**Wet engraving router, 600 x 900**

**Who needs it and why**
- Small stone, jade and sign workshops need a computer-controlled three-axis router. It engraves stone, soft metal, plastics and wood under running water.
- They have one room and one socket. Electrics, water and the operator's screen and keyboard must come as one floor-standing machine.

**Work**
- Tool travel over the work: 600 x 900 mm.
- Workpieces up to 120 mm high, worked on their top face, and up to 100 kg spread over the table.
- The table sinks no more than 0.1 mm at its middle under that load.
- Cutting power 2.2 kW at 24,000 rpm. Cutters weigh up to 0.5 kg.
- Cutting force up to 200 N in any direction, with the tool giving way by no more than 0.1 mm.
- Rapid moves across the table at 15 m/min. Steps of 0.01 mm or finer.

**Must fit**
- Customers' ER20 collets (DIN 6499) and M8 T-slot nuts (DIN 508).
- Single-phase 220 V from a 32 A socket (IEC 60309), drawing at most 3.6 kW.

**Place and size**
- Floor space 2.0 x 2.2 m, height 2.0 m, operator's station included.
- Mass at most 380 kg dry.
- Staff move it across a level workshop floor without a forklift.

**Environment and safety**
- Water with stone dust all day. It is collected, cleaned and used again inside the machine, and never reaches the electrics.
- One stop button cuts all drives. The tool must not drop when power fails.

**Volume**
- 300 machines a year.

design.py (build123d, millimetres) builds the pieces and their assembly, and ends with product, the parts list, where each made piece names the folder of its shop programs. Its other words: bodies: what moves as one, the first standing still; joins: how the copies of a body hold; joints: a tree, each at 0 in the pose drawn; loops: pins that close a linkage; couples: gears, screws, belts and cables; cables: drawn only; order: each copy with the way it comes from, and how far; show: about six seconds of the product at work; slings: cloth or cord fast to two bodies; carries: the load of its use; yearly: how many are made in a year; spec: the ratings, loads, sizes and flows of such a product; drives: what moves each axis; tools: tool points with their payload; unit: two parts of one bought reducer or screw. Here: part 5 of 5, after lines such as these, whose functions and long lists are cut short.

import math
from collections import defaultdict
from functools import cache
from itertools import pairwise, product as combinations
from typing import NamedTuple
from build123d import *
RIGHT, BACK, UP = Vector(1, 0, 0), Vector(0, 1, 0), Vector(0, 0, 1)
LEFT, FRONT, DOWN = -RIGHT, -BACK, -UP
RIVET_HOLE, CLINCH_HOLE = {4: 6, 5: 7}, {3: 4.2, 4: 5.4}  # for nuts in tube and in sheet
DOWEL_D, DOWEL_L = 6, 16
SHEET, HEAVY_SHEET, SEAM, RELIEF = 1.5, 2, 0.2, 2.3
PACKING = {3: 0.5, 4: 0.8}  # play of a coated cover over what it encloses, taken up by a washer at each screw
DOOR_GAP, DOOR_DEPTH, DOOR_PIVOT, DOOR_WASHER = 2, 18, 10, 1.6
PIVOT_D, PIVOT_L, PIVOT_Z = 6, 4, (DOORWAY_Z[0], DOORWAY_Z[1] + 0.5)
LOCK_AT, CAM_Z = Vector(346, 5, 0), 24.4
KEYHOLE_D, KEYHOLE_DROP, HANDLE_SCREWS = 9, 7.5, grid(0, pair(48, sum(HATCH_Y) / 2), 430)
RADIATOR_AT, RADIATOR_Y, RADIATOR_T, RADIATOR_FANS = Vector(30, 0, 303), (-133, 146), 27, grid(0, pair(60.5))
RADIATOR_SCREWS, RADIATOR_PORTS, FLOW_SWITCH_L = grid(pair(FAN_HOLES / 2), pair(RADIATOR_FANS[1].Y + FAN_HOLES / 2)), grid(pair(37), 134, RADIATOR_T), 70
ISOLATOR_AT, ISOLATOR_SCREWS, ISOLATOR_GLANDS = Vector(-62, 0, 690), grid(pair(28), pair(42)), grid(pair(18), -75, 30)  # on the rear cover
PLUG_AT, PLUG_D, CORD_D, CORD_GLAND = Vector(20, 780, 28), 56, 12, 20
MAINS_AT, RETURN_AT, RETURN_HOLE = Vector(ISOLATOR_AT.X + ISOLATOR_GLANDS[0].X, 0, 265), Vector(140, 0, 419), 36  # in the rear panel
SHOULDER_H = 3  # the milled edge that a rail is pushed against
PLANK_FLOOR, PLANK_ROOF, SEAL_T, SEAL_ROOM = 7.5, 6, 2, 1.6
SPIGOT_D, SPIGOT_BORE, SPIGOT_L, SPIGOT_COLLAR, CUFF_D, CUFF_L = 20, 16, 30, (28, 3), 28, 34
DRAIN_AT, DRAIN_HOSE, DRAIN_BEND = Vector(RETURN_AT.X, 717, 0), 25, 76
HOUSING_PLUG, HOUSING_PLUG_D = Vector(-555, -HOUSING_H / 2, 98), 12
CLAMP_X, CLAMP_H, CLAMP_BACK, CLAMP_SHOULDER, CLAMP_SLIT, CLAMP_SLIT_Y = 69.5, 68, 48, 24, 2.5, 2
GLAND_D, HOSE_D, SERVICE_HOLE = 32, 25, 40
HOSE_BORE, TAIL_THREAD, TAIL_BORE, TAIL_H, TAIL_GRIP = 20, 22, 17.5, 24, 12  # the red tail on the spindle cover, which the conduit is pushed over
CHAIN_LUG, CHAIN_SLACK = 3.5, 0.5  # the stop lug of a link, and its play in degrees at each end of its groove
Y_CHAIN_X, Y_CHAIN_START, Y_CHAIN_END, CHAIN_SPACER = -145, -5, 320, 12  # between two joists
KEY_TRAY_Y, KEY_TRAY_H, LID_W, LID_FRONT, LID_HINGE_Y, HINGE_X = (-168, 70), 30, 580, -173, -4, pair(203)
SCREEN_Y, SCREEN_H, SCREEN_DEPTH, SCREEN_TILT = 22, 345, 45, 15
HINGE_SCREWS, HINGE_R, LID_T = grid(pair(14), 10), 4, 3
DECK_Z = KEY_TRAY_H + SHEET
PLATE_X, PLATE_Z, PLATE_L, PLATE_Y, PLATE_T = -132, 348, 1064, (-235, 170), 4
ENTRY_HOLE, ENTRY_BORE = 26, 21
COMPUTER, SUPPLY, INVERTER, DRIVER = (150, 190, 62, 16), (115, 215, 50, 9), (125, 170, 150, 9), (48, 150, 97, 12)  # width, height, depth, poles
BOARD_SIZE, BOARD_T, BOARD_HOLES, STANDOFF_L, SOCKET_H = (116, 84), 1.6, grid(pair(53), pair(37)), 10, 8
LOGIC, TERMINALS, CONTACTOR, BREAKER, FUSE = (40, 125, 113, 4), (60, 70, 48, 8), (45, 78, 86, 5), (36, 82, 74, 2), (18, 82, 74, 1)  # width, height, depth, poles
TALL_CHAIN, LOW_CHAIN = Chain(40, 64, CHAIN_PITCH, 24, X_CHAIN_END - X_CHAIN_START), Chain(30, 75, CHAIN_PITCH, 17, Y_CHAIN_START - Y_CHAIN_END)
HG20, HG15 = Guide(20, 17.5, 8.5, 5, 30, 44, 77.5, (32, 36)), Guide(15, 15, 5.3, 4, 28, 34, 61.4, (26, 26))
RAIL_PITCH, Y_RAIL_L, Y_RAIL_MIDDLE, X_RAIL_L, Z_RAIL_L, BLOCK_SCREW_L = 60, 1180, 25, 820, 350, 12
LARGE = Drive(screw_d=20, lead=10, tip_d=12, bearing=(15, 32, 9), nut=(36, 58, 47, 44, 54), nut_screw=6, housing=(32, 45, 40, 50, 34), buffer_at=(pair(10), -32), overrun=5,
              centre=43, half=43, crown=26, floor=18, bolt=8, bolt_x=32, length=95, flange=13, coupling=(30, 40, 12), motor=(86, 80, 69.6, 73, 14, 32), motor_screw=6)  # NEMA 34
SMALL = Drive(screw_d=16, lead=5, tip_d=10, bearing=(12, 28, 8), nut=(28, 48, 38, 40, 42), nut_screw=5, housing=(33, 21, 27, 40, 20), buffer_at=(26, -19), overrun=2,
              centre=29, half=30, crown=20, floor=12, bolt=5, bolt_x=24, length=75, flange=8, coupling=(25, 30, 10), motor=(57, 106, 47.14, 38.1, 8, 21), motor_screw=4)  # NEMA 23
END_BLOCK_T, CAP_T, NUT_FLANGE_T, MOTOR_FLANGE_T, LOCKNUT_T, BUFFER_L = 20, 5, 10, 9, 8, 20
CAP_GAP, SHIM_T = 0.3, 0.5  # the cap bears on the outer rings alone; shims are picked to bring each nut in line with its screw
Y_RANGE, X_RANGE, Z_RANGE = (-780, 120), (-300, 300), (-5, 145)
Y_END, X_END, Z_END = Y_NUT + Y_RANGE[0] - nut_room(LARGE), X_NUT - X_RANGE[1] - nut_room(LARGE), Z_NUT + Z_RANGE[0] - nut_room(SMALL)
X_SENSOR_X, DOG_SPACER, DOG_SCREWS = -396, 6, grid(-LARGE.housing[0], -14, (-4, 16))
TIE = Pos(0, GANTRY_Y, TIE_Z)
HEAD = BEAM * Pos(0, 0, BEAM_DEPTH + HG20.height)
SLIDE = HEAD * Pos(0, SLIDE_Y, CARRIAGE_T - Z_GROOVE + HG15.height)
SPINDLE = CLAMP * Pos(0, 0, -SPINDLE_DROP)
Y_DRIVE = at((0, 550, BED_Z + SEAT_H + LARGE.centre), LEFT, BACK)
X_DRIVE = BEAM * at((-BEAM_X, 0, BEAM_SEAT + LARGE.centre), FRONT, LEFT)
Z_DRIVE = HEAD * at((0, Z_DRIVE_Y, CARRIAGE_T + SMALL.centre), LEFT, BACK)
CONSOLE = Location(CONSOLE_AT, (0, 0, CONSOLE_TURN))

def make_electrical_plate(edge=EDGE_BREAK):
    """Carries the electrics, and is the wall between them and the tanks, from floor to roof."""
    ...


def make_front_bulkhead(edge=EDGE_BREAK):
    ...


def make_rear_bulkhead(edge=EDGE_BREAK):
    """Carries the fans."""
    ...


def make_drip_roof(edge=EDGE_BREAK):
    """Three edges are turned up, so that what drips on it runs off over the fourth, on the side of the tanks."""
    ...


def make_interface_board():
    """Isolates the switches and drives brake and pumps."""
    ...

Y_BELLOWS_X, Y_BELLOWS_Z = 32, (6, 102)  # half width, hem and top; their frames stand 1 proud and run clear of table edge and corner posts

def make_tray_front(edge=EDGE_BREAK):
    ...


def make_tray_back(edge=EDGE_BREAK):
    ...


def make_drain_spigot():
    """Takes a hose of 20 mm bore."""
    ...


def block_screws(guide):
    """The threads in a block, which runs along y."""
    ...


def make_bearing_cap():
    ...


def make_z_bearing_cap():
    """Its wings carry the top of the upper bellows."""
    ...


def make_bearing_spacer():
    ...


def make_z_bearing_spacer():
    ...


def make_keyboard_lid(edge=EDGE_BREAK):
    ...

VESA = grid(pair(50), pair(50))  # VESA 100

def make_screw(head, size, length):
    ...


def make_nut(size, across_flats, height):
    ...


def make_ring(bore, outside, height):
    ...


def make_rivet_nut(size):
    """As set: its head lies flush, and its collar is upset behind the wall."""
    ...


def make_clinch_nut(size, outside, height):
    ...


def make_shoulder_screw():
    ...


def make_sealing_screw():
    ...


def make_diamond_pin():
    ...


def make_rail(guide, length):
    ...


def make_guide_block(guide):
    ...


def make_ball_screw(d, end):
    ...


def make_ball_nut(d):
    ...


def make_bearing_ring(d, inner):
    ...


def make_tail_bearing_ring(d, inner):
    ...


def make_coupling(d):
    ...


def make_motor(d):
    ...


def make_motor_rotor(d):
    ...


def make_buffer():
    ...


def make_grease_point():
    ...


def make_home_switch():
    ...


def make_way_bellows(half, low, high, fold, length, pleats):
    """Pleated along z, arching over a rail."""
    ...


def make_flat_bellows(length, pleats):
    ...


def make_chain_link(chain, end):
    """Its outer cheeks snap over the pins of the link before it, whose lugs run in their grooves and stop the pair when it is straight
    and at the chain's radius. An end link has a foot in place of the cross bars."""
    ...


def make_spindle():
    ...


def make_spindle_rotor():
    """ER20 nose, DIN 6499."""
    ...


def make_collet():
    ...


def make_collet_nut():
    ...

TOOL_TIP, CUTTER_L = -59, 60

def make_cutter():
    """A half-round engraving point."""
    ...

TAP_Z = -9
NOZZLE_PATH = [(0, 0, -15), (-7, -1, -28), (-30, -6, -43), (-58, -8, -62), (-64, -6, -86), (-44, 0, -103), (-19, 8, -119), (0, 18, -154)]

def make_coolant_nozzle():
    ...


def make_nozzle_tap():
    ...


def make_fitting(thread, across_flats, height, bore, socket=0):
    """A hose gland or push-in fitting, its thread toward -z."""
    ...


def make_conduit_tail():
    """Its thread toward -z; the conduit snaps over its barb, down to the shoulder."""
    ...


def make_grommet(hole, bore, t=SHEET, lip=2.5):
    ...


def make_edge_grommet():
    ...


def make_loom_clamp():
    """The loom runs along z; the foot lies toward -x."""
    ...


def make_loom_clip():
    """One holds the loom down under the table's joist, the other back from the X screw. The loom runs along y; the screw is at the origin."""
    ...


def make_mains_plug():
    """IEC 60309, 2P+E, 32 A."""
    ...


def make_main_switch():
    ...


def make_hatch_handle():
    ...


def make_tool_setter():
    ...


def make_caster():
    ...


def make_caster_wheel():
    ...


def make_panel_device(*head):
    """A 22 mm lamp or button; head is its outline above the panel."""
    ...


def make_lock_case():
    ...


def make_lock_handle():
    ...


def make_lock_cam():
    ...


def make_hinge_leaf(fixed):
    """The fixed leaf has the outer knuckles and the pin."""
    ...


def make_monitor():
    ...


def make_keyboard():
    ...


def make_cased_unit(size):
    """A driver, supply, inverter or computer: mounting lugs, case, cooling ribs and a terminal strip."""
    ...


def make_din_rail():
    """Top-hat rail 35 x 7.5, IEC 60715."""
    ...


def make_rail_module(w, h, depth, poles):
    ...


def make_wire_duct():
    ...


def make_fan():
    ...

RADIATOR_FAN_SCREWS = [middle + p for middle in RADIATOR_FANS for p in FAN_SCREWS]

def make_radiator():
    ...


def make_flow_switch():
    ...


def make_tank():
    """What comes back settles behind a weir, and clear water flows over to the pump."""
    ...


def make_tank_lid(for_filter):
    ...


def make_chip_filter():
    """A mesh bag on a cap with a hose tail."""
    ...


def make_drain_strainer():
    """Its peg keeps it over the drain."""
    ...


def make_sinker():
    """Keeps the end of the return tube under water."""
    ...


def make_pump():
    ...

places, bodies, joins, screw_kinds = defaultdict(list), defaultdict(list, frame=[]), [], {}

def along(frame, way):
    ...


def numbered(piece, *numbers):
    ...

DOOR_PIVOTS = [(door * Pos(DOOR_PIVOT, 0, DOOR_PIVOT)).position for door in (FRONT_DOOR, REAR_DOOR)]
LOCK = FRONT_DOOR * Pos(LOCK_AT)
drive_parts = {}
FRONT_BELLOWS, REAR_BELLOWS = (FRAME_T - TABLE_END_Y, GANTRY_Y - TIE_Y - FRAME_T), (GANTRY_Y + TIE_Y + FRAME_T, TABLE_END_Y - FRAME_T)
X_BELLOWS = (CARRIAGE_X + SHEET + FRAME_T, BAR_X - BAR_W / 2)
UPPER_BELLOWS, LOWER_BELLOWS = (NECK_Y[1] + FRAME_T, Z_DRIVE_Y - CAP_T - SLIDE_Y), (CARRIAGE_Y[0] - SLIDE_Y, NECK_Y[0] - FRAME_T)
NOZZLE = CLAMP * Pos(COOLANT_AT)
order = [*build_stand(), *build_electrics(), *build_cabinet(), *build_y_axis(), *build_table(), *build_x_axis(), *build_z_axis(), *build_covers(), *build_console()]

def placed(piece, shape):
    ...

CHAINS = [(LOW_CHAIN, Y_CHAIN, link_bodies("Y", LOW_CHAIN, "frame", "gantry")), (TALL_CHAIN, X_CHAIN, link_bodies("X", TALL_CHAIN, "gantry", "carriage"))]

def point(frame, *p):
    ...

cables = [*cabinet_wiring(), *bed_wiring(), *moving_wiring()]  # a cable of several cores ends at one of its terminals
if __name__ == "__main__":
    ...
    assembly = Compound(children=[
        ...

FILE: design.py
        *placed("Tray front", make_tray_front()),  # Tray front
        *placed("Tray back", make_tray_back()),  # Tray back
        *placed("Drain spigot", make_drain_spigot()),  # Drain spigot
        *placed("Bearing cap", make_bearing_cap()),  # Bearing cap
        *placed("Z bearing cap", make_z_bearing_cap()),  # Z bearing cap
        *placed("Bearing spacer", make_bearing_spacer()),  # Bearing spacer
        *placed("Z bearing spacer", make_z_bearing_spacer()),  # Z bearing spacer
        *placed("Electrical plate", make_electrical_plate()),  # Electrical plate
        *placed("Front bulkhead", make_front_bulkhead()),  # Front bulkhead
        *placed("Rear bulkhead", make_rear_bulkhead()),  # Rear bulkhead
        *placed("Drip roof", make_drip_roof()),  # Drip roof
        *placed("Keyboard lid", make_keyboard_lid()),  # Keyboard lid
        *placed("Interface board", make_interface_board()),  # Interface board
        *placed("Dowel", make_ring(0, DOWEL_D, DOWEL_L)),  # Dowel
        *placed("Diamond pin", make_diamond_pin()),  # Diamond pin
        *placed("Toothed washer", make_ring(4.3, 8, 0.5)),  # Toothed washer
        *placed("Return sinker", make_sinker()),  # Return sinker
        *placed("Door pivot, thread lock", make_shoulder_screw()),  # Door pivot, thread lock
        *placed("Rivet nut M4", make_rivet_nut(4)),  # Rivet nut M4
        *placed("Rivet nut M5", make_rivet_nut(5)),  # Rivet nut M5
        *placed("Clinch nut M3", make_clinch_nut(3, 6.3, 1.5)),  # Clinch nut M3
        *placed("Clinch nut M4", make_clinch_nut(4, 7.9, 2)),  # Clinch nut M4
        *placed("Lock nut M4", make_nut(4, 7, 5)),  # Lock nut M4
        *placed("Dog spacer", make_ring(4.3, 8, DOG_SPACER)),  # Dog spacer
        *placed("Chain spacer", make_ring(4.3, 10, CHAIN_SPACER)),  # Chain spacer
        *placed("Packing washer M3", make_ring(3.2, 7, PACKING[3])),  # Packing washer M3
        *placed("Packing washer M4", make_ring(4.3, 9, PACKING[4])),  # Packing washer M4
        *placed("Earth stud", make_ring(0, 4, 10)),  # Earth stud
        *placed("Edge grommet", make_edge_grommet()),  # Edge grommet
        *placed("Loom clamp", make_loom_clamp()),  # Loom clamp
        *placed("Loom clip", make_loom_clip()),  # Loom clip
        *placed("Nut shim", make_ring(6.1, 12, SHIM_T)),  # Nut shim
        *placed("Table seal", make_ring(6, 18, SEAL_T)),  # Table seal
        *placed("Sealing screw", make_sealing_screw()),  # Sealing screw
        *placed("Control breaker", make_rail_module(*FUSE)),  # Control breaker
        *placed("Door washer", make_ring(6.4, 12, DOOR_WASHER)),  # Door washer
        *placed("Standoff", make_ring(3, CLINCH_HOLE[3], STANDOFF_L)),  # Standoff
        *placed("Badge stud", make_ring(0, 4, 10)),  # Badge stud
        *placed("Console stud", make_ring(0, 5, 12)),  # Console stud
        *placed("Nut M5", make_nut(5, 8, 4.7)),  # Nut M5
        *placed("Nut M4", make_nut(4, 7, 3.2)),  # Nut M4
        *placed("Ring nut M20", make_nut(CORD_GLAND, 26, 5)),  # Ring nut M20
        *placed("Ring nut M22", make_nut(22, 27, 5)),  # Ring nut M22
        *placed("Ring nut M32", make_nut(GLAND_D, 40, 5)),  # Ring nut M32
        *placed("Mains gland", make_fitting(CORD_GLAND, 25, 25, CORD_D + 0.5)),  # Mains gland
        *placed("Main switch", make_main_switch()),  # Main switch
        *placed("Cable entry", make_grommet(ENTRY_HOLE, ENTRY_BORE, PLATE_T)),  # Cable entry
        *placed("Mains plug", make_mains_plug()),  # Mains plug
        *placed("Head hose gland", make_fitting(GLAND_D, 36, 22, 23, HOSE_D + 0.3)),  # Head hose gland
        *placed("Spindle hose gland", make_conduit_tail()),  # Spindle hose gland
        *placed("Coolant fitting", make_fitting(10, 14, 20, 4)),  # Coolant fitting
        *placed("Drain grommet", make_grommet(RETURN_HOLE, DRAIN_HOSE + 6)),  # Drain grommet
        *placed("Drain cuff", make_ring(SPIGOT_D, CUFF_D, CUFF_L)),  # Drain cuff
        *placed("Drain strainer", make_drain_strainer()),  # Drain strainer
        *placed("Blanking plug", make_grommet(SERVICE_HOLE, 0)),  # Blanking plug
        *placed("Housing plug", make_grommet(HOUSING_PLUG_D, 0, lip=0.6)),  # Housing plug
        *placed("Hatch handle", make_hatch_handle()),  # Hatch handle
        *placed("Grease point", make_grease_point()),  # Grease point
        *placed("Lead grommet", make_grommet(16, 12)),  # Lead grommet
        *placed("Y rail", make_rail(HG20, Y_RAIL_L)),  # Y rail
        *placed("X rail", make_rail(HG20, X_RAIL_L)),  # X rail
        *placed("Z rail", make_rail(HG15, Z_RAIL_L)),  # Z rail
        *placed("Guide block", make_guide_block(HG20)),  # Guide block
        *placed("Z guide block", make_guide_block(HG15)),  # Z guide block
        *placed("Y ball screw", make_ball_screw(LARGE, Y_END)),  # Y ball screw
        *placed("X ball screw", make_ball_screw(LARGE, X_END)),  # X ball screw
        *placed("Z ball screw", make_ball_screw(SMALL, Z_END)),  # Z ball screw
        *placed("Ball nut", make_ball_nut(LARGE)),  # Ball nut
        *placed("Z ball nut", make_ball_nut(SMALL)),  # Z ball nut
        *placed("Thrust bearing inner", make_bearing_ring(LARGE, True)),  # Thrust bearing inner
        *placed("Thrust bearing outer", make_bearing_ring(LARGE, False)),  # Thrust bearing outer
        *placed("Z thrust bearing inner", make_bearing_ring(SMALL, True)),  # Z thrust bearing inner
        *placed("Z thrust bearing outer", make_bearing_ring(SMALL, False)),  # Z thrust bearing outer
        *placed("Tail bearing inner", make_tail_bearing_ring(LARGE, True)),  # Tail bearing inner
        *placed("Tail bearing outer", make_tail_bearing_ring(LARGE, False)),  # Tail bearing outer
        *placed("Z tail bearing inner", make_tail_bearing_ring(SMALL, True)),  # Z tail bearing inner
        *placed("Z tail bearing outer", make_tail_bearing_ring(SMALL, False)),  # Z tail bearing outer
        *placed("Locknut", make_nut(15, 22, LOCKNUT_T)),  # Locknut
        *placed("Z locknut", make_nut(12, 19, LOCKNUT_T)),  # Z locknut
        *placed("Coupling", make_coupling(LARGE)),  # Coupling
        *placed("Z coupling", make_coupling(SMALL)),  # Z coupling
        *placed("Stepper motor", make_motor(LARGE)),  # Stepper motor
        *placed("Stepper rotor", make_motor_rotor(LARGE)),  # Stepper rotor
        *placed("Z stepper motor", make_motor(SMALL)),  # Z stepper motor
        *placed("Z stepper rotor", make_motor_rotor(SMALL)),  # Z stepper rotor
        *placed("Buffer", make_buffer()),  # Buffer
        *placed("Home switch", make_home_switch()),  # Home switch

        *placed("Bellows cover Y front", make_way_bellows(Y_BELLOWS_X, *Y_BELLOWS_Z, 15, FRONT_BELLOWS[1] - FRONT_BELLOWS[0], 36)),  # Bellows cover Y front
        *placed("Bellows cover Y rear", make_way_bellows(Y_BELLOWS_X, *Y_BELLOWS_Z, 15, REAR_BELLOWS[1] - REAR_BELLOWS[0], 36)),  # Bellows cover Y rear
        *placed("Bellows cover X", make_way_bellows(82, SHOULDER_H + 1, 30, 10, X_BELLOWS[1] - X_BELLOWS[0], 31)),  # Bellows cover X
        *placed("Bellows cover Z upper", make_flat_bellows(UPPER_BELLOWS[1] - UPPER_BELLOWS[0], 11)),  # Bellows cover Z upper
        *placed("Bellows cover Z lower", make_flat_bellows(LOWER_BELLOWS[1] - LOWER_BELLOWS[0], 12)),  # Bellows cover Z lower
        *placed("X chain link", make_chain_link(TALL_CHAIN, False)),  # X chain link
        *placed("X chain end", make_chain_link(TALL_CHAIN, True)),  # X chain end
        *placed("Y chain link", make_chain_link(LOW_CHAIN, False)),  # Y chain link
        *placed("Y chain end", make_chain_link(LOW_CHAIN, True)),  # Y chain end
        *placed("Spindle motor", make_spindle()),  # Spindle motor
        *placed("Spindle rotor", make_spindle_rotor()),  # Spindle rotor
        *placed("Collet", make_collet()),  # Collet
        *placed("Collet nut", make_collet_nut()),  # Collet nut
        *placed("Cutter", make_cutter()),  # Cutter
        *placed("Coolant nozzle", make_coolant_nozzle()),  # Coolant nozzle
        *placed("Nozzle tap", make_nozzle_tap()),  # Nozzle tap
        *placed("Tool setter", make_tool_setter()),  # Tool setter
        *placed("Caster", make_caster()),  # Caster
        *placed("Caster wheel", make_caster_wheel()),  # Caster wheel
        *placed("Power lamp", make_panel_device((15, 0), (15, 3), (11, 6))),  # Power lamp
        *placed("Emergency stop button", make_panel_device((22, 0), (22, 1.5), (14, 1.5), (14, 22), (20, 22), (20, 31), (14, 36))),  # Emergency stop button
        *placed("Start button", make_panel_device((20, 0), (20, 1.5), (14, 1.5), (14, 11), (11, 11), (11, 13))),  # Start button
        *placed("Lock case", make_lock_case()),  # Lock case
        *placed("Lock handle", make_lock_handle()),  # Lock handle
        *placed("Lock cam", make_lock_cam()),  # Lock cam
        *placed("Hinge fixed leaf", make_hinge_leaf(True)),  # Hinge fixed leaf
        *placed("Hinge lid leaf", make_hinge_leaf(False)),  # Hinge lid leaf
        *placed("Monitor", make_monitor()),  # Monitor
        *placed("Keyboard", make_keyboard()),  # Keyboard
        *placed("Computer", make_cased_unit(COMPUTER)),  # Computer
        *placed("Motor supply", make_cased_unit(SUPPLY)),  # Motor supply
        *placed("Inverter", make_cased_unit(INVERTER)),  # Inverter
        *placed("Stepper driver", make_cased_unit(DRIVER)),  # Stepper driver
        *placed("Mounting rail", make_din_rail()),  # Mounting rail
        *placed("Logic supply", make_rail_module(*LOGIC)),  # Logic supply
        *placed("Terminal block", make_rail_module(*TERMINALS)),  # Terminal block
        *placed("Contactor", make_rail_module(*CONTACTOR)),  # Contactor
        *placed("Breaker", make_rail_module(*BREAKER)),  # Breaker
        *placed("Earth lug", make_ring(4.3, 10, 1)),  # Earth lug
        *placed("Wire duct", make_wire_duct()),  # Wire duct
        *placed("Fan", make_fan()),  # Fan
        *placed("Tank", make_tank()),  # Tank
        *placed("Water tank lid", make_tank_lid(False)),  # Water tank lid
        *placed("Coolant tank lid", make_tank_lid(True)),  # Coolant tank lid
        *placed("Chip filter", make_chip_filter()),  # Chip filter
        *placed("Radiator", make_radiator()),  # Radiator
        *placed("Flow switch", make_flow_switch()),  # Flow switch
        *placed("Pump", make_pump()),  # Pump
        *placed("Button screw M3x6", make_screw("Button", 3, 6)),  # Button screw M3x6
        *placed("Button screw M3x8", make_screw("Button", 3, 8)),  # Button screw M3x8
        *placed("Button screw M3x8, thread lock", make_screw("Button", 3, 8)),  # Button screw M3x8, thread lock
        *placed("Button screw M4x8", make_screw("Button", 4, 8)),  # Button screw M4x8
        *placed("Button screw M4x8, thread lock", make_screw("Button", 4, 8)),  # Button screw M4x8, thread lock
        *placed("Button screw M4x10, thread lock", make_screw("Button", 4, 10)),  # Button screw M4x10, thread lock
        *placed("Button screw M4x12", make_screw("Button", 4, 12)),  # Button screw M4x12
        *placed("Button screw M4x12, thread lock", make_screw("Button", 4, 12)),  # Button screw M4x12, thread lock
        *placed("Button screw M4x16, thread lock", make_screw("Button", 4, 16)),  # Button screw M4x16, thread lock
        *placed("Button screw M4x30", make_screw("Button", 4, 30)),  # Button screw M4x30
        *placed("Button screw M4x35", make_screw("Button", 4, 35)),  # Button screw M4x35
        *placed("Button screw M5x16", make_screw("Button", 5, 16)),  # Button screw M5x16
        *placed("Button screw M6x12", make_screw("Button", 6, 12)),  # Button screw M6x12
        *placed("Button screw M6x20, thread lock", make_screw("Button", 6, 20)),  # Button screw M6x20, thread lock
        *placed("Cap screw M3x25, thread lock", make_screw("Cap", 3, 25)),  # Cap screw M3x25, thread lock
        *placed("Cap screw M4x8, thread lock", make_screw("Cap", 4, 8)),  # Cap screw M4x8, thread lock
        *placed("Cap screw M4x12, thread lock", make_screw("Cap", 4, 12)),  # Cap screw M4x12, thread lock
        *placed("Cap screw M4x16, thread lock", make_screw("Cap", 4, 16)),  # Cap screw M4x16, thread lock
        *placed("Cap screw M4x25, thread lock", make_screw("Cap", 4, 25)),  # Cap screw M4x25, thread lock
        *placed("Cap screw M4x50, thread lock", make_screw("Cap", 4, 50)),  # Cap screw M4x50, thread lock
        *placed("Cap screw M5x12, thread lock", make_screw("Cap", 5, 12)),  # Cap screw M5x12, thread lock
        *placed("Cap screw M5x16, thread lock", make_screw("Cap", 5, 16)),  # Cap screw M5x16, thread lock
        *placed("Cap screw M5x20, thread lock", make_screw("Cap", 5, 20)),  # Cap screw M5x20, thread lock
        *placed("Cap screw M5x30, thread lock", make_screw("Cap", 5, 30)),  # Cap screw M5x30, thread lock
        *placed("Cap screw M6x20, thread lock", make_screw("Cap", 6, 20)),  # Cap screw M6x20, thread lock
        *placed("Cap screw M6x30, thread lock", make_screw("Cap", 6, 30)),  # Cap screw M6x30, thread lock
        *placed("Cap screw M6x40, thread lock", make_screw("Cap", 6, 40)),  # Cap screw M6x40, thread lock
        *placed("Cap screw M6x55, thread lock", make_screw("Cap", 6, 55)),  # Cap screw M6x55, thread lock
        *placed("Cap screw M8x20, thread lock", make_screw("Cap", 8, 20)),  # Cap screw M8x20, thread lock
        *placed("Cap screw M8x30, thread lock", make_screw("Cap", 8, 30)),  # Cap screw M8x30, thread lock
        *placed("Cap screw M8x50, thread lock", make_screw("Cap", 8, 50)),  # Cap screw M8x50, thread lock
        *placed("Cap screw M8x60, thread lock", make_screw("Cap", 8, 60)),  # Cap screw M8x60, thread lock
        *placed("Cap screw M10x25, thread lock", make_screw("Cap", 10, 25)),  # Cap screw M10x25, thread lock
        *placed("Cap screw M10x30, thread lock", make_screw("Cap", 10, 30)),  # Cap screw M10x30, thread lock
        *placed("Cap screw M10x40, thread lock", make_screw("Cap", 10, 40)),  # Cap screw M10x40, thread lock
    ])


def thread(male, d, pitch, start, end, points=(Vector(),)):
    return [{"male": male, "d": d, "pitch": pitch, "from": p + UP * start, "to": p + UP * end} for p in points]


def bought(name, material, finish, grams, threads=()):
    return {"bought": name, "material": material, "finish": finish, "grams": grams, "threads": list(threads)}


def hinge(name, on, moves, point, axis, **more):
    return {"name": name, "type": "hinge", "on": on, "moves": moves, "at": point, "axis": axis, **more}


def chain_hinges(chain, frame, names):
    return [hinge(moves, on, moves, place.position, along(frame, UP), range=[-bend - CHAIN_SLACK, chain.swing - bend + CHAIN_SLACK], limp=True)
            for (on, moves), place, bend in zip(pairwise(names), chain.places(frame)[1:], chain.bends(0))]


def engraving_show(centre=Vector(0, -270), radius=200, lift=100):
    start = centre + BACK * radius
    circle = [(centre + BACK.rotate(Axis.Z, 6 * k) * radius, 0.07) for k in range(1, 61)]
    approach = [(start * (k / 4) + UP * lift, 0.08) for k in range(1, 4)]
    path = [(UP * lift, 0.5), *approach, (start + UP * lift, 0.08), (start, 0.5), *circle, (start + UP * lift, 0.5), *approach[::-1], (UP * lift, 0.08), (Vector(), 0.5)]
    show, clock = [], 0
    for tool, seconds in path:
        clock += seconds
        move = {"X": tool.X, "Y": tool.Y, "Z": tool.Z, "spindle": 720 * clock}
        for (chain, _, names), travel in zip(CHAINS, (-tool.Y, tool.X)):
            move |= {name: round(bend - rest, 3) for name, bend, rest in zip(names[1:], chain.bends(travel), chain.bends(0))}
        show.append({"move": move, "seconds": seconds, "steady": True})
    return show


STEEL, PANEL, HARD = "mild steel S235", "steel DC01", "bearing steel 100Cr6"
WHITE, DARK, GREY = "#e2e3e9 paint", "#303236 paint", "#4d525b paint"
BLACK, RED, CLOTH_BLACK = "black plastic", "#c8281e plastic", "#0b0b0c plastic"
SCREW_2010, SCREW_1605 = "ball screw SFU2010 with nut, wipers and grease nipple, lead 10", "ball screw SFU1605 with nut, wipers and grease nipple, lead 5"
MOTOR_86, MOTOR_57 = "stepper motor NEMA 34, 4.5 N m, 4.2 A, with keyed plug", "stepper motor NEMA 23, 2 N m, 3 A, with power-off brake 2 N m and keyed plug"
SPINDLE_UNIT = "water-cooled spindle motor 2.2 kW, 220 V, 8 A, 24000 rpm, ER20"
MADE = [
    (STEEL, WHITE, ["Leg", "Caster plate", "Bed pad", "Corner post", "Bottom rail", "Top rail", "Guard rail", "Cross rail", "Plate post", "Door stop", "Arm pad",
        "Lower hinge block", "Upper hinge block", "Tank bearer", "Tank stop", "Table foot", "Table post", "Table joist", "Table end", "Table edge", "Table bearer"]),
    (PANEL, WHITE, ["Front panel", "Rear panel", "Left panel", "Right panel", "Tank hatch", "Front door", "Rear door", "Column cover", "Left housing", "Right housing",
        "Left housing back", "Right housing back", "Z cover front", "Z cover back", "Z cover left", "Z cover right", "Z foot", "X bellows frame"]),
    (PANEL, DARK, ["Plinth", "Badge plate", "Front cover", "Rear cover", "Chain trough", "Chain bracket", "X dog", "Y dog", "Z bellows frame", "Y bellows frame"]),
    (PANEL, GREY, ["Spindle cover", "Keyboard tray", "Screen housing", "Screen back"]),
    (STEEL, DARK, ["Arm beam", "Arm knee", "Arm upright", "Arm flange", "Arm head", "Z dog"]),
    ("cast iron", "#1e2024 paint", ["Bed"]),
    ("cast iron", WHITE, ["Left column", "Right column", "Beam"]),
    ("aluminium 6061-T6", "aluminium", ["Cross tie", "Motor bracket", "Z motor bracket", "End support", "Z end support", "Nut housing", "Z nut housing", "End bar",
        "Carriage plate", "Z riser", "Z neck", "Z plate"]),
    ("aluminium 6061-T6", "#1e2024 anodised", ["Spindle clamp"]),
    ("aluminium 5052-H32", WHITE, ["Chain shelf"]),
    ("aluminium 6063-T6", "aluminium", ["Table plank"]),
    ("phenolic laminate", "#b5603a plastic", ["Table strip"]),
    ("stainless steel 304", "stainless steel", ["Coolant tray", "Tray front", "Tray back", "Drain spigot"]),
    (STEEL, "zinc steel", ["Bearing cap", "Z bearing cap"]),
    ("steel C45", "blackened steel", ["Bearing spacer", "Z bearing spacer"]),
    ("aluminium 5052-H32", "aluminium", ["Electrical plate", "Front bulkhead", "Rear bulkhead", "Drip roof"]),
    ("aluminium 5052-H32", GREY, ["Keyboard lid"]),
    ("FR4", "green plastic", ["Interface board"]),
]
BOUGHT = {
    "Dowel": {"bought": "ISO2338 6x16"},
    "Diamond pin": bought("diamond locating pin 6 x 16, shank e7 for bonding, head g6, hardened and ground", HARD, "steel", 3),
    "Toothed washer": bought("toothed lock washer DIN 6798 A 4.3", "spring steel", "zinc steel", 0.14),
    "Return sinker": bought("tube weight with side outlets, 6 mm", "brass", "brass", 90),
    "Door pivot, thread lock": bought("shoulder screw 6 x 4, M5", "steel", "blackened steel", 4.5, thread(True, 5, 0.8, -PIVOT_L, -PIVOT_L - 8)),
    "Rivet nut M4": bought("flush knurled rivet nut M4", "steel", "zinc steel", 1.3, thread(False, 4, 0.7, -3.5, -8.5)) | {"set": True},
    "Rivet nut M5": bought("flush knurled rivet nut M5", "steel", "zinc steel", 1.7, thread(False, 5, 0.8, -3.5, -9.5)) | {"set": True},
    "Clinch nut M3": {"bought": "CLINCH M3"},
    "Clinch nut M4": {"bought": "CLINCH M4"},
    "Lock nut M4": {"bought": "ISO10511 M4"},
    "Dog spacer": bought("spacer sleeve 4.3 x 8 x 6", "steel", "zinc steel", 1.7),
    "Chain spacer": bought("spacer sleeve 4.3 x 10 x 12", "steel", "zinc steel", 6),
    "Packing washer M3": {"bought": "ISO7089 M3"},
    "Packing washer M4": {"bought": "ISO7089 M4"},
    "Earth stud": {"bought": "STUD M4x10"},
    "Edge grommet": bought("clip-on grommet strip for 1.5 mm sheet", "PA6", BLACK, 2),
    "Loom clamp": bought("stand-off cable clamp 21 mm, adhesive base", "PA6", BLACK, 6),
    "Loom clip": bought("rubber-lined P-clip DIN 3016, 21 x 9, for M4", "steel", "zinc steel", 5),
    "Nut shim": bought("shim ring DIN 988, 6 x 12 x 0.5", "steel", "steel", 0.33),
    "Table seal": bought("flat sealing washer 6 x 18 x 2", "rubber EPDM", "black rubber", 0.55),
    "Sealing screw": bought("cap screw M6x20 A2 with captive bonded sealing washer", "stainless steel 304", "stainless steel", 8.5, thread(True, 6, 1, 0, -18.5)),
    "Control breaker": bought("clip-on circuit breaker C4", "PA6 V0", "white plastic", 110),
    "Door washer": {"bought": "NYLON M6"},
    "Standoff": {"bought": "STANDOFF M3x10"},
    "Badge stud": {"bought": "STUD M4x10", "finish": DARK},
    "Console stud": {"bought": "STUD M5x12"},
    "Nut M5": {"bought": "ISO4032 M5"},
    "Nut M4": {"bought": "ISO4032 M4"},
    "Ring nut M20": bought("gland nut M20x1.5", "PA6", BLACK, 2, thread(False, CORD_GLAND, 1.5, 0, 5)),
    "Ring nut M22": bought("panel nut M22x1", "brass", "chrome", 8, thread(False, 22, 1, 0, 5)),
    "Ring nut M32": bought("gland nut M32x1.5", "PA6", BLACK, 4, thread(False, GLAND_D, 1.5, 0, 5)),
    "Mains gland": bought("cable gland M20x1.5 with strain relief", "PA6", BLACK, 11, thread(True, CORD_GLAND, 1.5, 0, -8)),
    "Main switch": bought("enclosed lockable main switch, 2 poles, 230 V 40 A, IP65, with two cable glands", "PC V0", "grey plastic", 330, thread(False, 4, 0.7, 0, 9, ISOLATOR_SCREWS)),
    "Cable entry": bought("split cable entry grommet 26 with sealing insert, IP65", "rubber EPDM", "black rubber", 5),
    "Mains plug": bought("mains plug IEC 60309, 230 V 32 A", "PA6", "#2456a8 plastic", 210),
    "Head hose gland": bought("conduit gland M32x1.5 for AD25", "PA6", BLACK, 18, thread(True, GLAND_D, 1.5, 0, -8)),
    "Spindle hose gland": bought("slim conduit gland M22x1 with barbed tail for AD25, red", "PA6", RED, 6, thread(True, TAIL_THREAD, 1, 0, -8)),
    "Coolant fitting": bought("push-in fitting M10 with sealing ring, for 6 mm tube", "stainless steel 304", "stainless steel", 14, thread(True, 10, 1.5, 0, -8)),
    "Drain grommet": bought("grommet 36", "rubber EPDM", "black rubber", 5),
    "Drain cuff": bought("hose cuff 20 mm with spring clip", "rubber EPDM", "black rubber", 14),
    "Drain strainer": bought("dome strainer 100 mm, perforated 2 mm", "stainless steel 304", "stainless steel", 60),
    "Blanking plug": bought("blind grommet 40", "rubber EPDM", "black rubber", 12),
    "Housing plug": bought("blind grommet 12", "rubber EPDM", "grey rubber", 2),
    "Hatch handle": bought("bow handle, 96 mm centres, M4", "aluminium", "aluminium", 48) | {
        "threads": [{"male": False, "d": 4, "pitch": 0.7, "from": p, "to": p + RIGHT * 10} for p in HANDLE_SCREWS]},
    "Grease point": bought("grease nipple block M6 for 4 mm line", "brass", "brass", 18, thread(True, 6, 1, 0, -7)),
    "Lead grommet": bought("grommet 16", "rubber EPDM", "black rubber", 2),
    "Y rail": bought("profile rail HGR20 x 1180", HARD, "steel", 2610),
    "X rail": bought("profile rail HGR20 x 820", HARD, "steel", 1810),
    "Z rail": bought("profile rail HGR15 x 350", HARD, "steel", 505),
    "Guide block": bought("linear guide block HGH20CA with wipers and grease nipple", HARD, "steel", 300, thread(False, 5, 0.8, HG20.height, HG20.height - HG20.thread, block_screws(HG20))),
    "Z guide block": bought("linear guide block HGH15CA with wipers and grease nipple", HARD, "steel", 180, thread(False, 4, 0.7, HG15.height, HG15.height - HG15.thread, block_screws(HG15))),
    "Y ball screw": bought(SCREW_2010, HARD, "steel", 2350, thread(True, 15, 1, LARGE.wall, LARGE.wall + 11)),
    "X ball screw": bought(SCREW_2010, HARD, "steel", 1950, thread(True, 15, 1, LARGE.wall, LARGE.wall + 11)),
    "Z ball screw": bought(SCREW_1605, HARD, "steel", 380, thread(True, 12, 1, SMALL.wall, SMALL.wall + 11)),
    "Ball nut": bought(SCREW_2010, HARD, "steel", 340),
    "Z ball nut": bought(SCREW_1605, HARD, "steel", 180),
    "Thrust bearing inner": bought("sealed angular contact bearing 7002 2RZ, greased for life", HARD, "steel", 12),
    "Thrust bearing outer": bought("sealed angular contact bearing 7002 2RZ, greased for life", HARD, "steel", 20),
    "Z thrust bearing inner": bought("sealed angular contact bearing 7001 2RZ, greased for life", HARD, "steel", 8),
    "Z thrust bearing outer": bought("sealed angular contact bearing 7001 2RZ, greased for life", HARD, "steel", 14),
    "Tail bearing inner": {"bought": "BEARING 6002"},
    "Tail bearing outer": {"bought": "BEARING 6002"},
    "Z tail bearing inner": {"bought": "BEARING 6001"},
    "Z tail bearing outer": {"bought": "BEARING 6001"},
    "Locknut": bought("bearing locknut M15x1", "steel C45", "blackened steel", 15, thread(False, 15, 1, 0, LOCKNUT_T)),
    "Z locknut": bought("bearing locknut M12x1", "steel C45", "blackened steel", 12, thread(False, 12, 1, 0, LOCKNUT_T)),
    "Coupling": bought("clamp jaw coupling D30 L40, 12 x 14, 7 N m", "aluminium 6061-T6", "aluminium", 60),
    "Z coupling": bought("clamp jaw coupling D25 L30, 10 x 8", "aluminium 6061-T6", "aluminium", 35),
    "Stepper motor": bought(MOTOR_86, "steel", "black paint", 1600),
    "Stepper rotor": bought(MOTOR_86, "steel", "steel", 750),
    "Z stepper motor": bought(MOTOR_57, "steel", "black paint", 1150),
    "Z stepper rotor": bought(MOTOR_57, "steel", "steel", 330),
    "Buffer": bought("polyurethane stud buffer 15 x 20, 90 Shore A, M4", "TPU", "black rubber", 6, thread(True, 4, 0.7, 0, -7)),
    "Home switch": bought("inductive home switch SN04-N, 24 V, with M8 plug", "PBT-GF30", "#3c5a46 plastic", 30),
    "Bellows cover Y front": bought("pleated way cover 64 x 96, 90 to 1050 long", "fabric", CLOTH_BLACK, 260),
    "Bellows cover Y rear": bought("pleated way cover 64 x 96, 50 to 1000 long", "fabric", CLOTH_BLACK, 240),
    "Bellows cover X": bought("pleated way cover 164 x 28, 32 to 670 long", "fabric", CLOTH_BLACK, 140),
    "Bellows cover Z upper": bought("pleated apron 164 wide, 12 to 180 long", "fabric", CLOTH_BLACK, 35),
    "Bellows cover Z lower": bought("pleated apron 164 wide, 15 to 250 long", "fabric", CLOTH_BLACK, 40),
    "X chain link": bought("drag chain link 34 x 38, pitch 47, R64, with snap-open bars", "PA6", BLACK, 29),
    "X chain end": bought("drag chain end link 34 x 38, pitch 47, with strain relief comb", "PA6", BLACK, 25),
    "Y chain link": bought("drag chain link 24 x 38, pitch 47, R75, with snap-open bars", "PA6", BLACK, 20),
    "Y chain end": bought("drag chain end link 24 x 38, pitch 47, with strain relief comb", "PA6", BLACK, 17),
    "Spindle motor": bought(SPINDLE_UNIT, "stainless steel 304", "stainless steel", 4300),
    "Spindle rotor": bought(SPINDLE_UNIT, "steel", "steel", 1300, thread(True, 25, 1.5, -28, -13)),
    "Collet": bought("spring clamp collet ER20, 6 mm", "spring steel", "steel", 35),
    "Collet nut": bought("collet nut ER20 A, M25x1.5", "steel", "blackened steel", 45, thread(False, 25, 1.5, -31, -16)),
    "Cutter": bought("HSS engraving cutter 6 x 60 mm, 30 degrees", "steel", "steel", 11),
    "Coolant nozzle": bought("jointed coolant hose with valve, M10", "acetal (POM)", "#2a2f9e plastic", 35, thread(True, 10, 1.5, 0, 8)),
    "Nozzle tap": bought("jointed coolant hose with valve, M10", "acetal (POM)", "#2a2f9e plastic", 2),
    "Tool setter": bought("tool setting probe with magnet base", "brass", "brass", 65),
    "Caster": bought("low swivel caster with brake, 250 kg", "steel", "#4a4642 paint", 620),
    "Caster wheel": bought("low swivel caster with brake, 250 kg", "PA6", "white plastic", 75),
    "Power lamp": bought("pilot lamp 22 mm, 24 V", "PC", "#b8bcc4 plastic", 20, thread(True, 22, 1, 0, -14)),
    "Emergency stop button": bought("emergency stop button 22 mm, 2 NC, 10 A", "PC", RED, 60, thread(True, 22, 1, 0, -14)),
    "Start button": bought("push button 22 mm, NO, 10 A", "PC", "#1d6b3c plastic", 40, thread(True, 22, 1, 0, -14)),
    "Lock case": bought("keyed quarter-turn cam lock with lever", "zinc", "black paint", 70, thread(True, 22, 1, 0, 20)),
    "Lock handle": bought("keyed quarter-turn cam lock with lever", "zinc", "black paint", 50, thread(False, 4, 0.7, CAM_Z + 2.8, CAM_Z - 7)),
    "Lock cam": bought("lock cam 62 mm, 8 mm square", "steel", "zinc steel", 35),
    "Hinge fixed leaf": bought("surface hinge 46 x 34", "zinc", "black paint", 22),
    "Hinge lid leaf": bought("surface hinge 46 x 34", "zinc", "black paint", 18),
    "Monitor": bought("LCD monitor 20 inch, 220 V 25 W", "ABS", "#141618 plastic", 2400, thread(False, 4, 0.7, SCREEN_DEPTH - SHEET, SCREEN_DEPTH - SHEET - 9, VESA)),
    "Keyboard": bought("compact USB keyboard", "ABS", BLACK, 380),
    "Computer": bought("fanless computer with 3-axis motion card, 24 V 30 W", "aluminium", "black paint", 1600),
    "Motor supply": bought("switching power supply 220 V to 48 V 12.5 A", "aluminium", "aluminium", 1100),
    "Inverter": bought("inverter 2.2 kW, 220 V, 23 A in, 10 A out, 400 Hz, with heat sink and fan", "ABS V0", "#2c2e32 plastic", 1700),
    "Stepper driver": bought("stepper driver DM860, 80 V 7.2 A", "aluminium", "black paint", 570),
    "Mounting rail": bought("DIN rail 35 x 7.5", "steel", "zinc steel", 75),
    "Logic supply": bought("clip-on power supply 220 V to 24 V 6.5 A", "aluminium", "aluminium", 600),
    "Terminal block": bought("clip-on terminal block, 8 poles with earth, 41 A", "PA6 V0", "grey plastic", 110),
    "Contactor": bought("clip-on contactor 40 A, 4 NO, coil 24 V", "PA6 V0", "#d8d8d4 plastic", 350),
    "Breaker": bought("clip-on residual-current circuit breaker C32, 30 mA", "PA6 V0", "white plastic", 220),
    "Earth lug": bought("earth ring terminal M4", "copper", "tin", 0.55),
    "Wire duct": bought("slotted wire duct 60 x 40", "PVC", "grey plastic", 330),
    "Fan": bought("fan 120 x 25, 24 V 3 W", "PBT-GF30", BLACK, 150),
    "Tank": bought("settling tank 14 l with weir", "PP", "#3b6ea8 plastic", 880),
    "Water tank lid": bought("tank lid with tube holes", "PP", "#3b6ea8 plastic", 220),
    "Coolant tank lid": bought("tank lid with filter hole", "PP", "#3b6ea8 plastic", 200),
    "Chip filter": bought("filter bag 100 x 170, 100 micron, with cap and 20 mm hose tail", "PP", "white plastic", 90),
    "Radiator": bought("water cooling radiator 240 x 120 x 27, copper tubes, ports M10", "copper", "black paint", 620,
                       thread(False, 4, 0.7, 0, 9, RADIATOR_SCREWS) + thread(False, 4, 0.7, RADIATOR_T, RADIATOR_T - 9, RADIATOR_FAN_SCREWS) + thread(False, 10, 1.5, 0, -12, RADIATOR_PORTS)),
    "Flow switch": bought("flow switch 0.3 l/min with thermostat 50 C, 24 V, M10 and 6 mm tube", "PP", BLACK, 45, thread(True, 10, 1.5, 0, -8)),
    "Pump": bought("submersible brushless pump 24 V 22 W", "ABS", BLACK, 400),
}
AXES = [  # name, drive, its frame, fixed body, moving body, way, range, thrust at cutting feeds and at a standstill, rapid speed
    ("Y", LARGE, Y_DRIVE, "frame", "gantry", BACK, Y_RANGE, 1000, 2500, 250),
    ("X", LARGE, X_DRIVE, "gantry", "carriage", RIGHT, X_RANGE, 1000, 2500, 250),
    ("Z", SMALL, Z_DRIVE, "carriage", "slide", UP, Z_RANGE, 900, 2200, 66),
]

product = {
    "name": "6090 wet CNC router, three-axis gantry engraving machine",
    "yearly": 300,
    "pieces": {
        **{piece: {"folder": piece.lower().replace(" ", "_"), "material": material, "finish": finish} for material, finish, pieces in MADE for piece in pieces},
        **BOUGHT,
        **{piece: {"bought": standard, "finish": "blackened steel"} for piece, standard in screw_kinds.items()},
    },
    "bodies": bodies,
    # Frames and arm are MIG welded, sheet is TIG welded.
    "joins": joins,  # the glue at each end of a bellows is self-adhesive hook-and-loop tape, which peels open for service
    "joints": [
        {"name": "Y", "type": "slide", "on": "frame", "moves": "gantry", "at": TIE.position, "axis": BACK, "range": Y_RANGE},
        {"name": "X", "type": "slide", "on": "gantry", "moves": "carriage", "at": HEAD.position, "axis": RIGHT, "range": X_RANGE},
        {"name": "Z", "type": "slide", "on": "carriage", "moves": "slide", "at": SLIDE.position, "axis": UP, "range": Z_RANGE},
        hinge("spindle", "slide", "spindle", SPINDLE.position, DOWN),
        *(hinge(f"{name} screw", fixed, f"{name} screw", frame.position, way) for name, _, frame, fixed, _, way, *_ in AXES),
        hinge("front door", "frame", "front door", DOOR_PIVOTS[0], UP, range=[0, 100], after={"lock": 90}, holds_by="hand"),
        hinge("lock", "front door", "lock", LOCK.position, RIGHT, range=[0, 90], holds_by=["Lock case-1", "Lock handle-1"]),
        hinge("rear door", "frame", "rear door", DOOR_PIVOTS[1], DOWN, range=[0, 100], after={"lock": 90, "front door": 90}, holds_by="hand"),
        hinge("keyboard lid", "frame", "lid", (CONSOLE * Pos(0, LID_HINGE_Y, DECK_Z + HINGE_R + 1)).position, along(CONSOLE, LEFT), range=[0, 115], holds_by="hand"),
        hinge("coolant tap", "slide", "tap", (NOZZLE * Pos(0, 0, TAP_Z)).position, BACK, range=[0, 90], holds_by=["Coolant nozzle-1", "Nozzle tap-1"]),
        *(joint for chain in CHAINS for joint in chain_hinges(*chain)),
    ],
    "loops": [{"between": names[-2:], "at": chain.places(frame)[-1].position, "axis": along(frame, UP)} for chain, frame, names in CHAINS],
    "couples": [{"follows": f"{name} screw", "drive": name, "ratio": -360 / d.lead, "between": drive_parts[name]["screw"], "unit": True} for name, d, *_ in AXES],
    "drives": [
        *({"joint": name, "by": drive_parts[name]["motor"], "rated": rated, "peak": peak, "speed": speed, "brake": name == "Z"} for name, *_, rated, peak, speed in AXES),
        {"joint": "spindle", "by": ["Spindle motor-1", "Spindle rotor-1"], "rated": 0.88, "peak": 1.3, "speed": 144000},
    ],
    "tools": [{"on": "Cutter-1", "at": (SPINDLE * Pos(0, 0, TOOL_TIP)).position, "payload_kg": 0.5}],
    "slings": [  # pleated bellows, which never go taut within the travel
        *([f"Bellows cover Y {end}-{n}", "frame", "gantry"] for end in ("front", "rear") for n in (1, 2)),
        *([f"Bellows cover X-{n}", "gantry", "carriage"] for n in (1, 2)),
        *([f"Bellows cover Z {end}-1", "carriage", "slide"] for end in ("upper", "lower")),
    ],
    # Supply rails
    #   220 V, 27 A at full load (inverter 23 A, as its rectifier has a power factor of 0.6; supplies and monitor 4 A): 32 A plug, 3 x 4 mm2 cord, main switch,
    #       residual-current breaker C32. Through the 40 A contactor and the terminal block, on 4 mm2, it feeds the inverter and the
    #       48 V supply, and through a breaker C4 the 24 V supply and the monitor. Earth wires go to screws of their own on the electrical plate,
    #       the stand and the spindle clamp, and to a stud in the screen back; each lug sits on a toothed washer, on metal that is masked from the coat.
    #   48 V, 12.5 A: the three stepper drivers.
    #   24 V, 6.5 A: computer, interface board, contactor coil, lamp, brake, pumps and four fans, 4.3 A in all.
    # Loads
    #   Y and X motors (4.2 A) and Z motor (3 A): one driver each (7.2 A), on cores of 0.75 and 0.5 mm2; X and Z in the loom.
    #   Spindle (8 A): inverter (10 A), 4 x 1 mm2 screened chain cable, in the loom. Step, direction and speed come from the computer's motion card.
    #   Flow switch, in the spindle's return ahead of the radiator: the inverter's fault input, so the spindle stops if its water stands or is hot.
    #   Z brake (0.3 A): board output, through a pole of the contactor and two cores of the Z motor's cable. Spindle and coolant pumps (0.9 A each): board outputs.
    #   Three home switches and the tool setter: board inputs, on their own leads; X, Z and setter in the loom.
    #   Stop button: one contact drops the contactor, which cuts all drives and sets the brake; the other tells the board. The start button picks it up again.
    "cables": cables,
    "order": order,
    "show": engraving_show(),
    "carries": [{"on": numbered("Table strip", 1, 2, 3, 4, 5, 6), "newtons": 1000}],
    "spec": {
        "grams": 380000,
        "volts": 220,
        "watts": 3600,
        "flows": [{"of": "water", "bar": 0.5, "in": point(NOZZLE, 0, 0, CLAMP_H + 16), "out": point(NOZZLE, NOZZLE_PATH[-1]),
                   "open": {"coolant tap": 0}, "shut": {"coolant tap": 90}, "bore": 3}],
    },
}
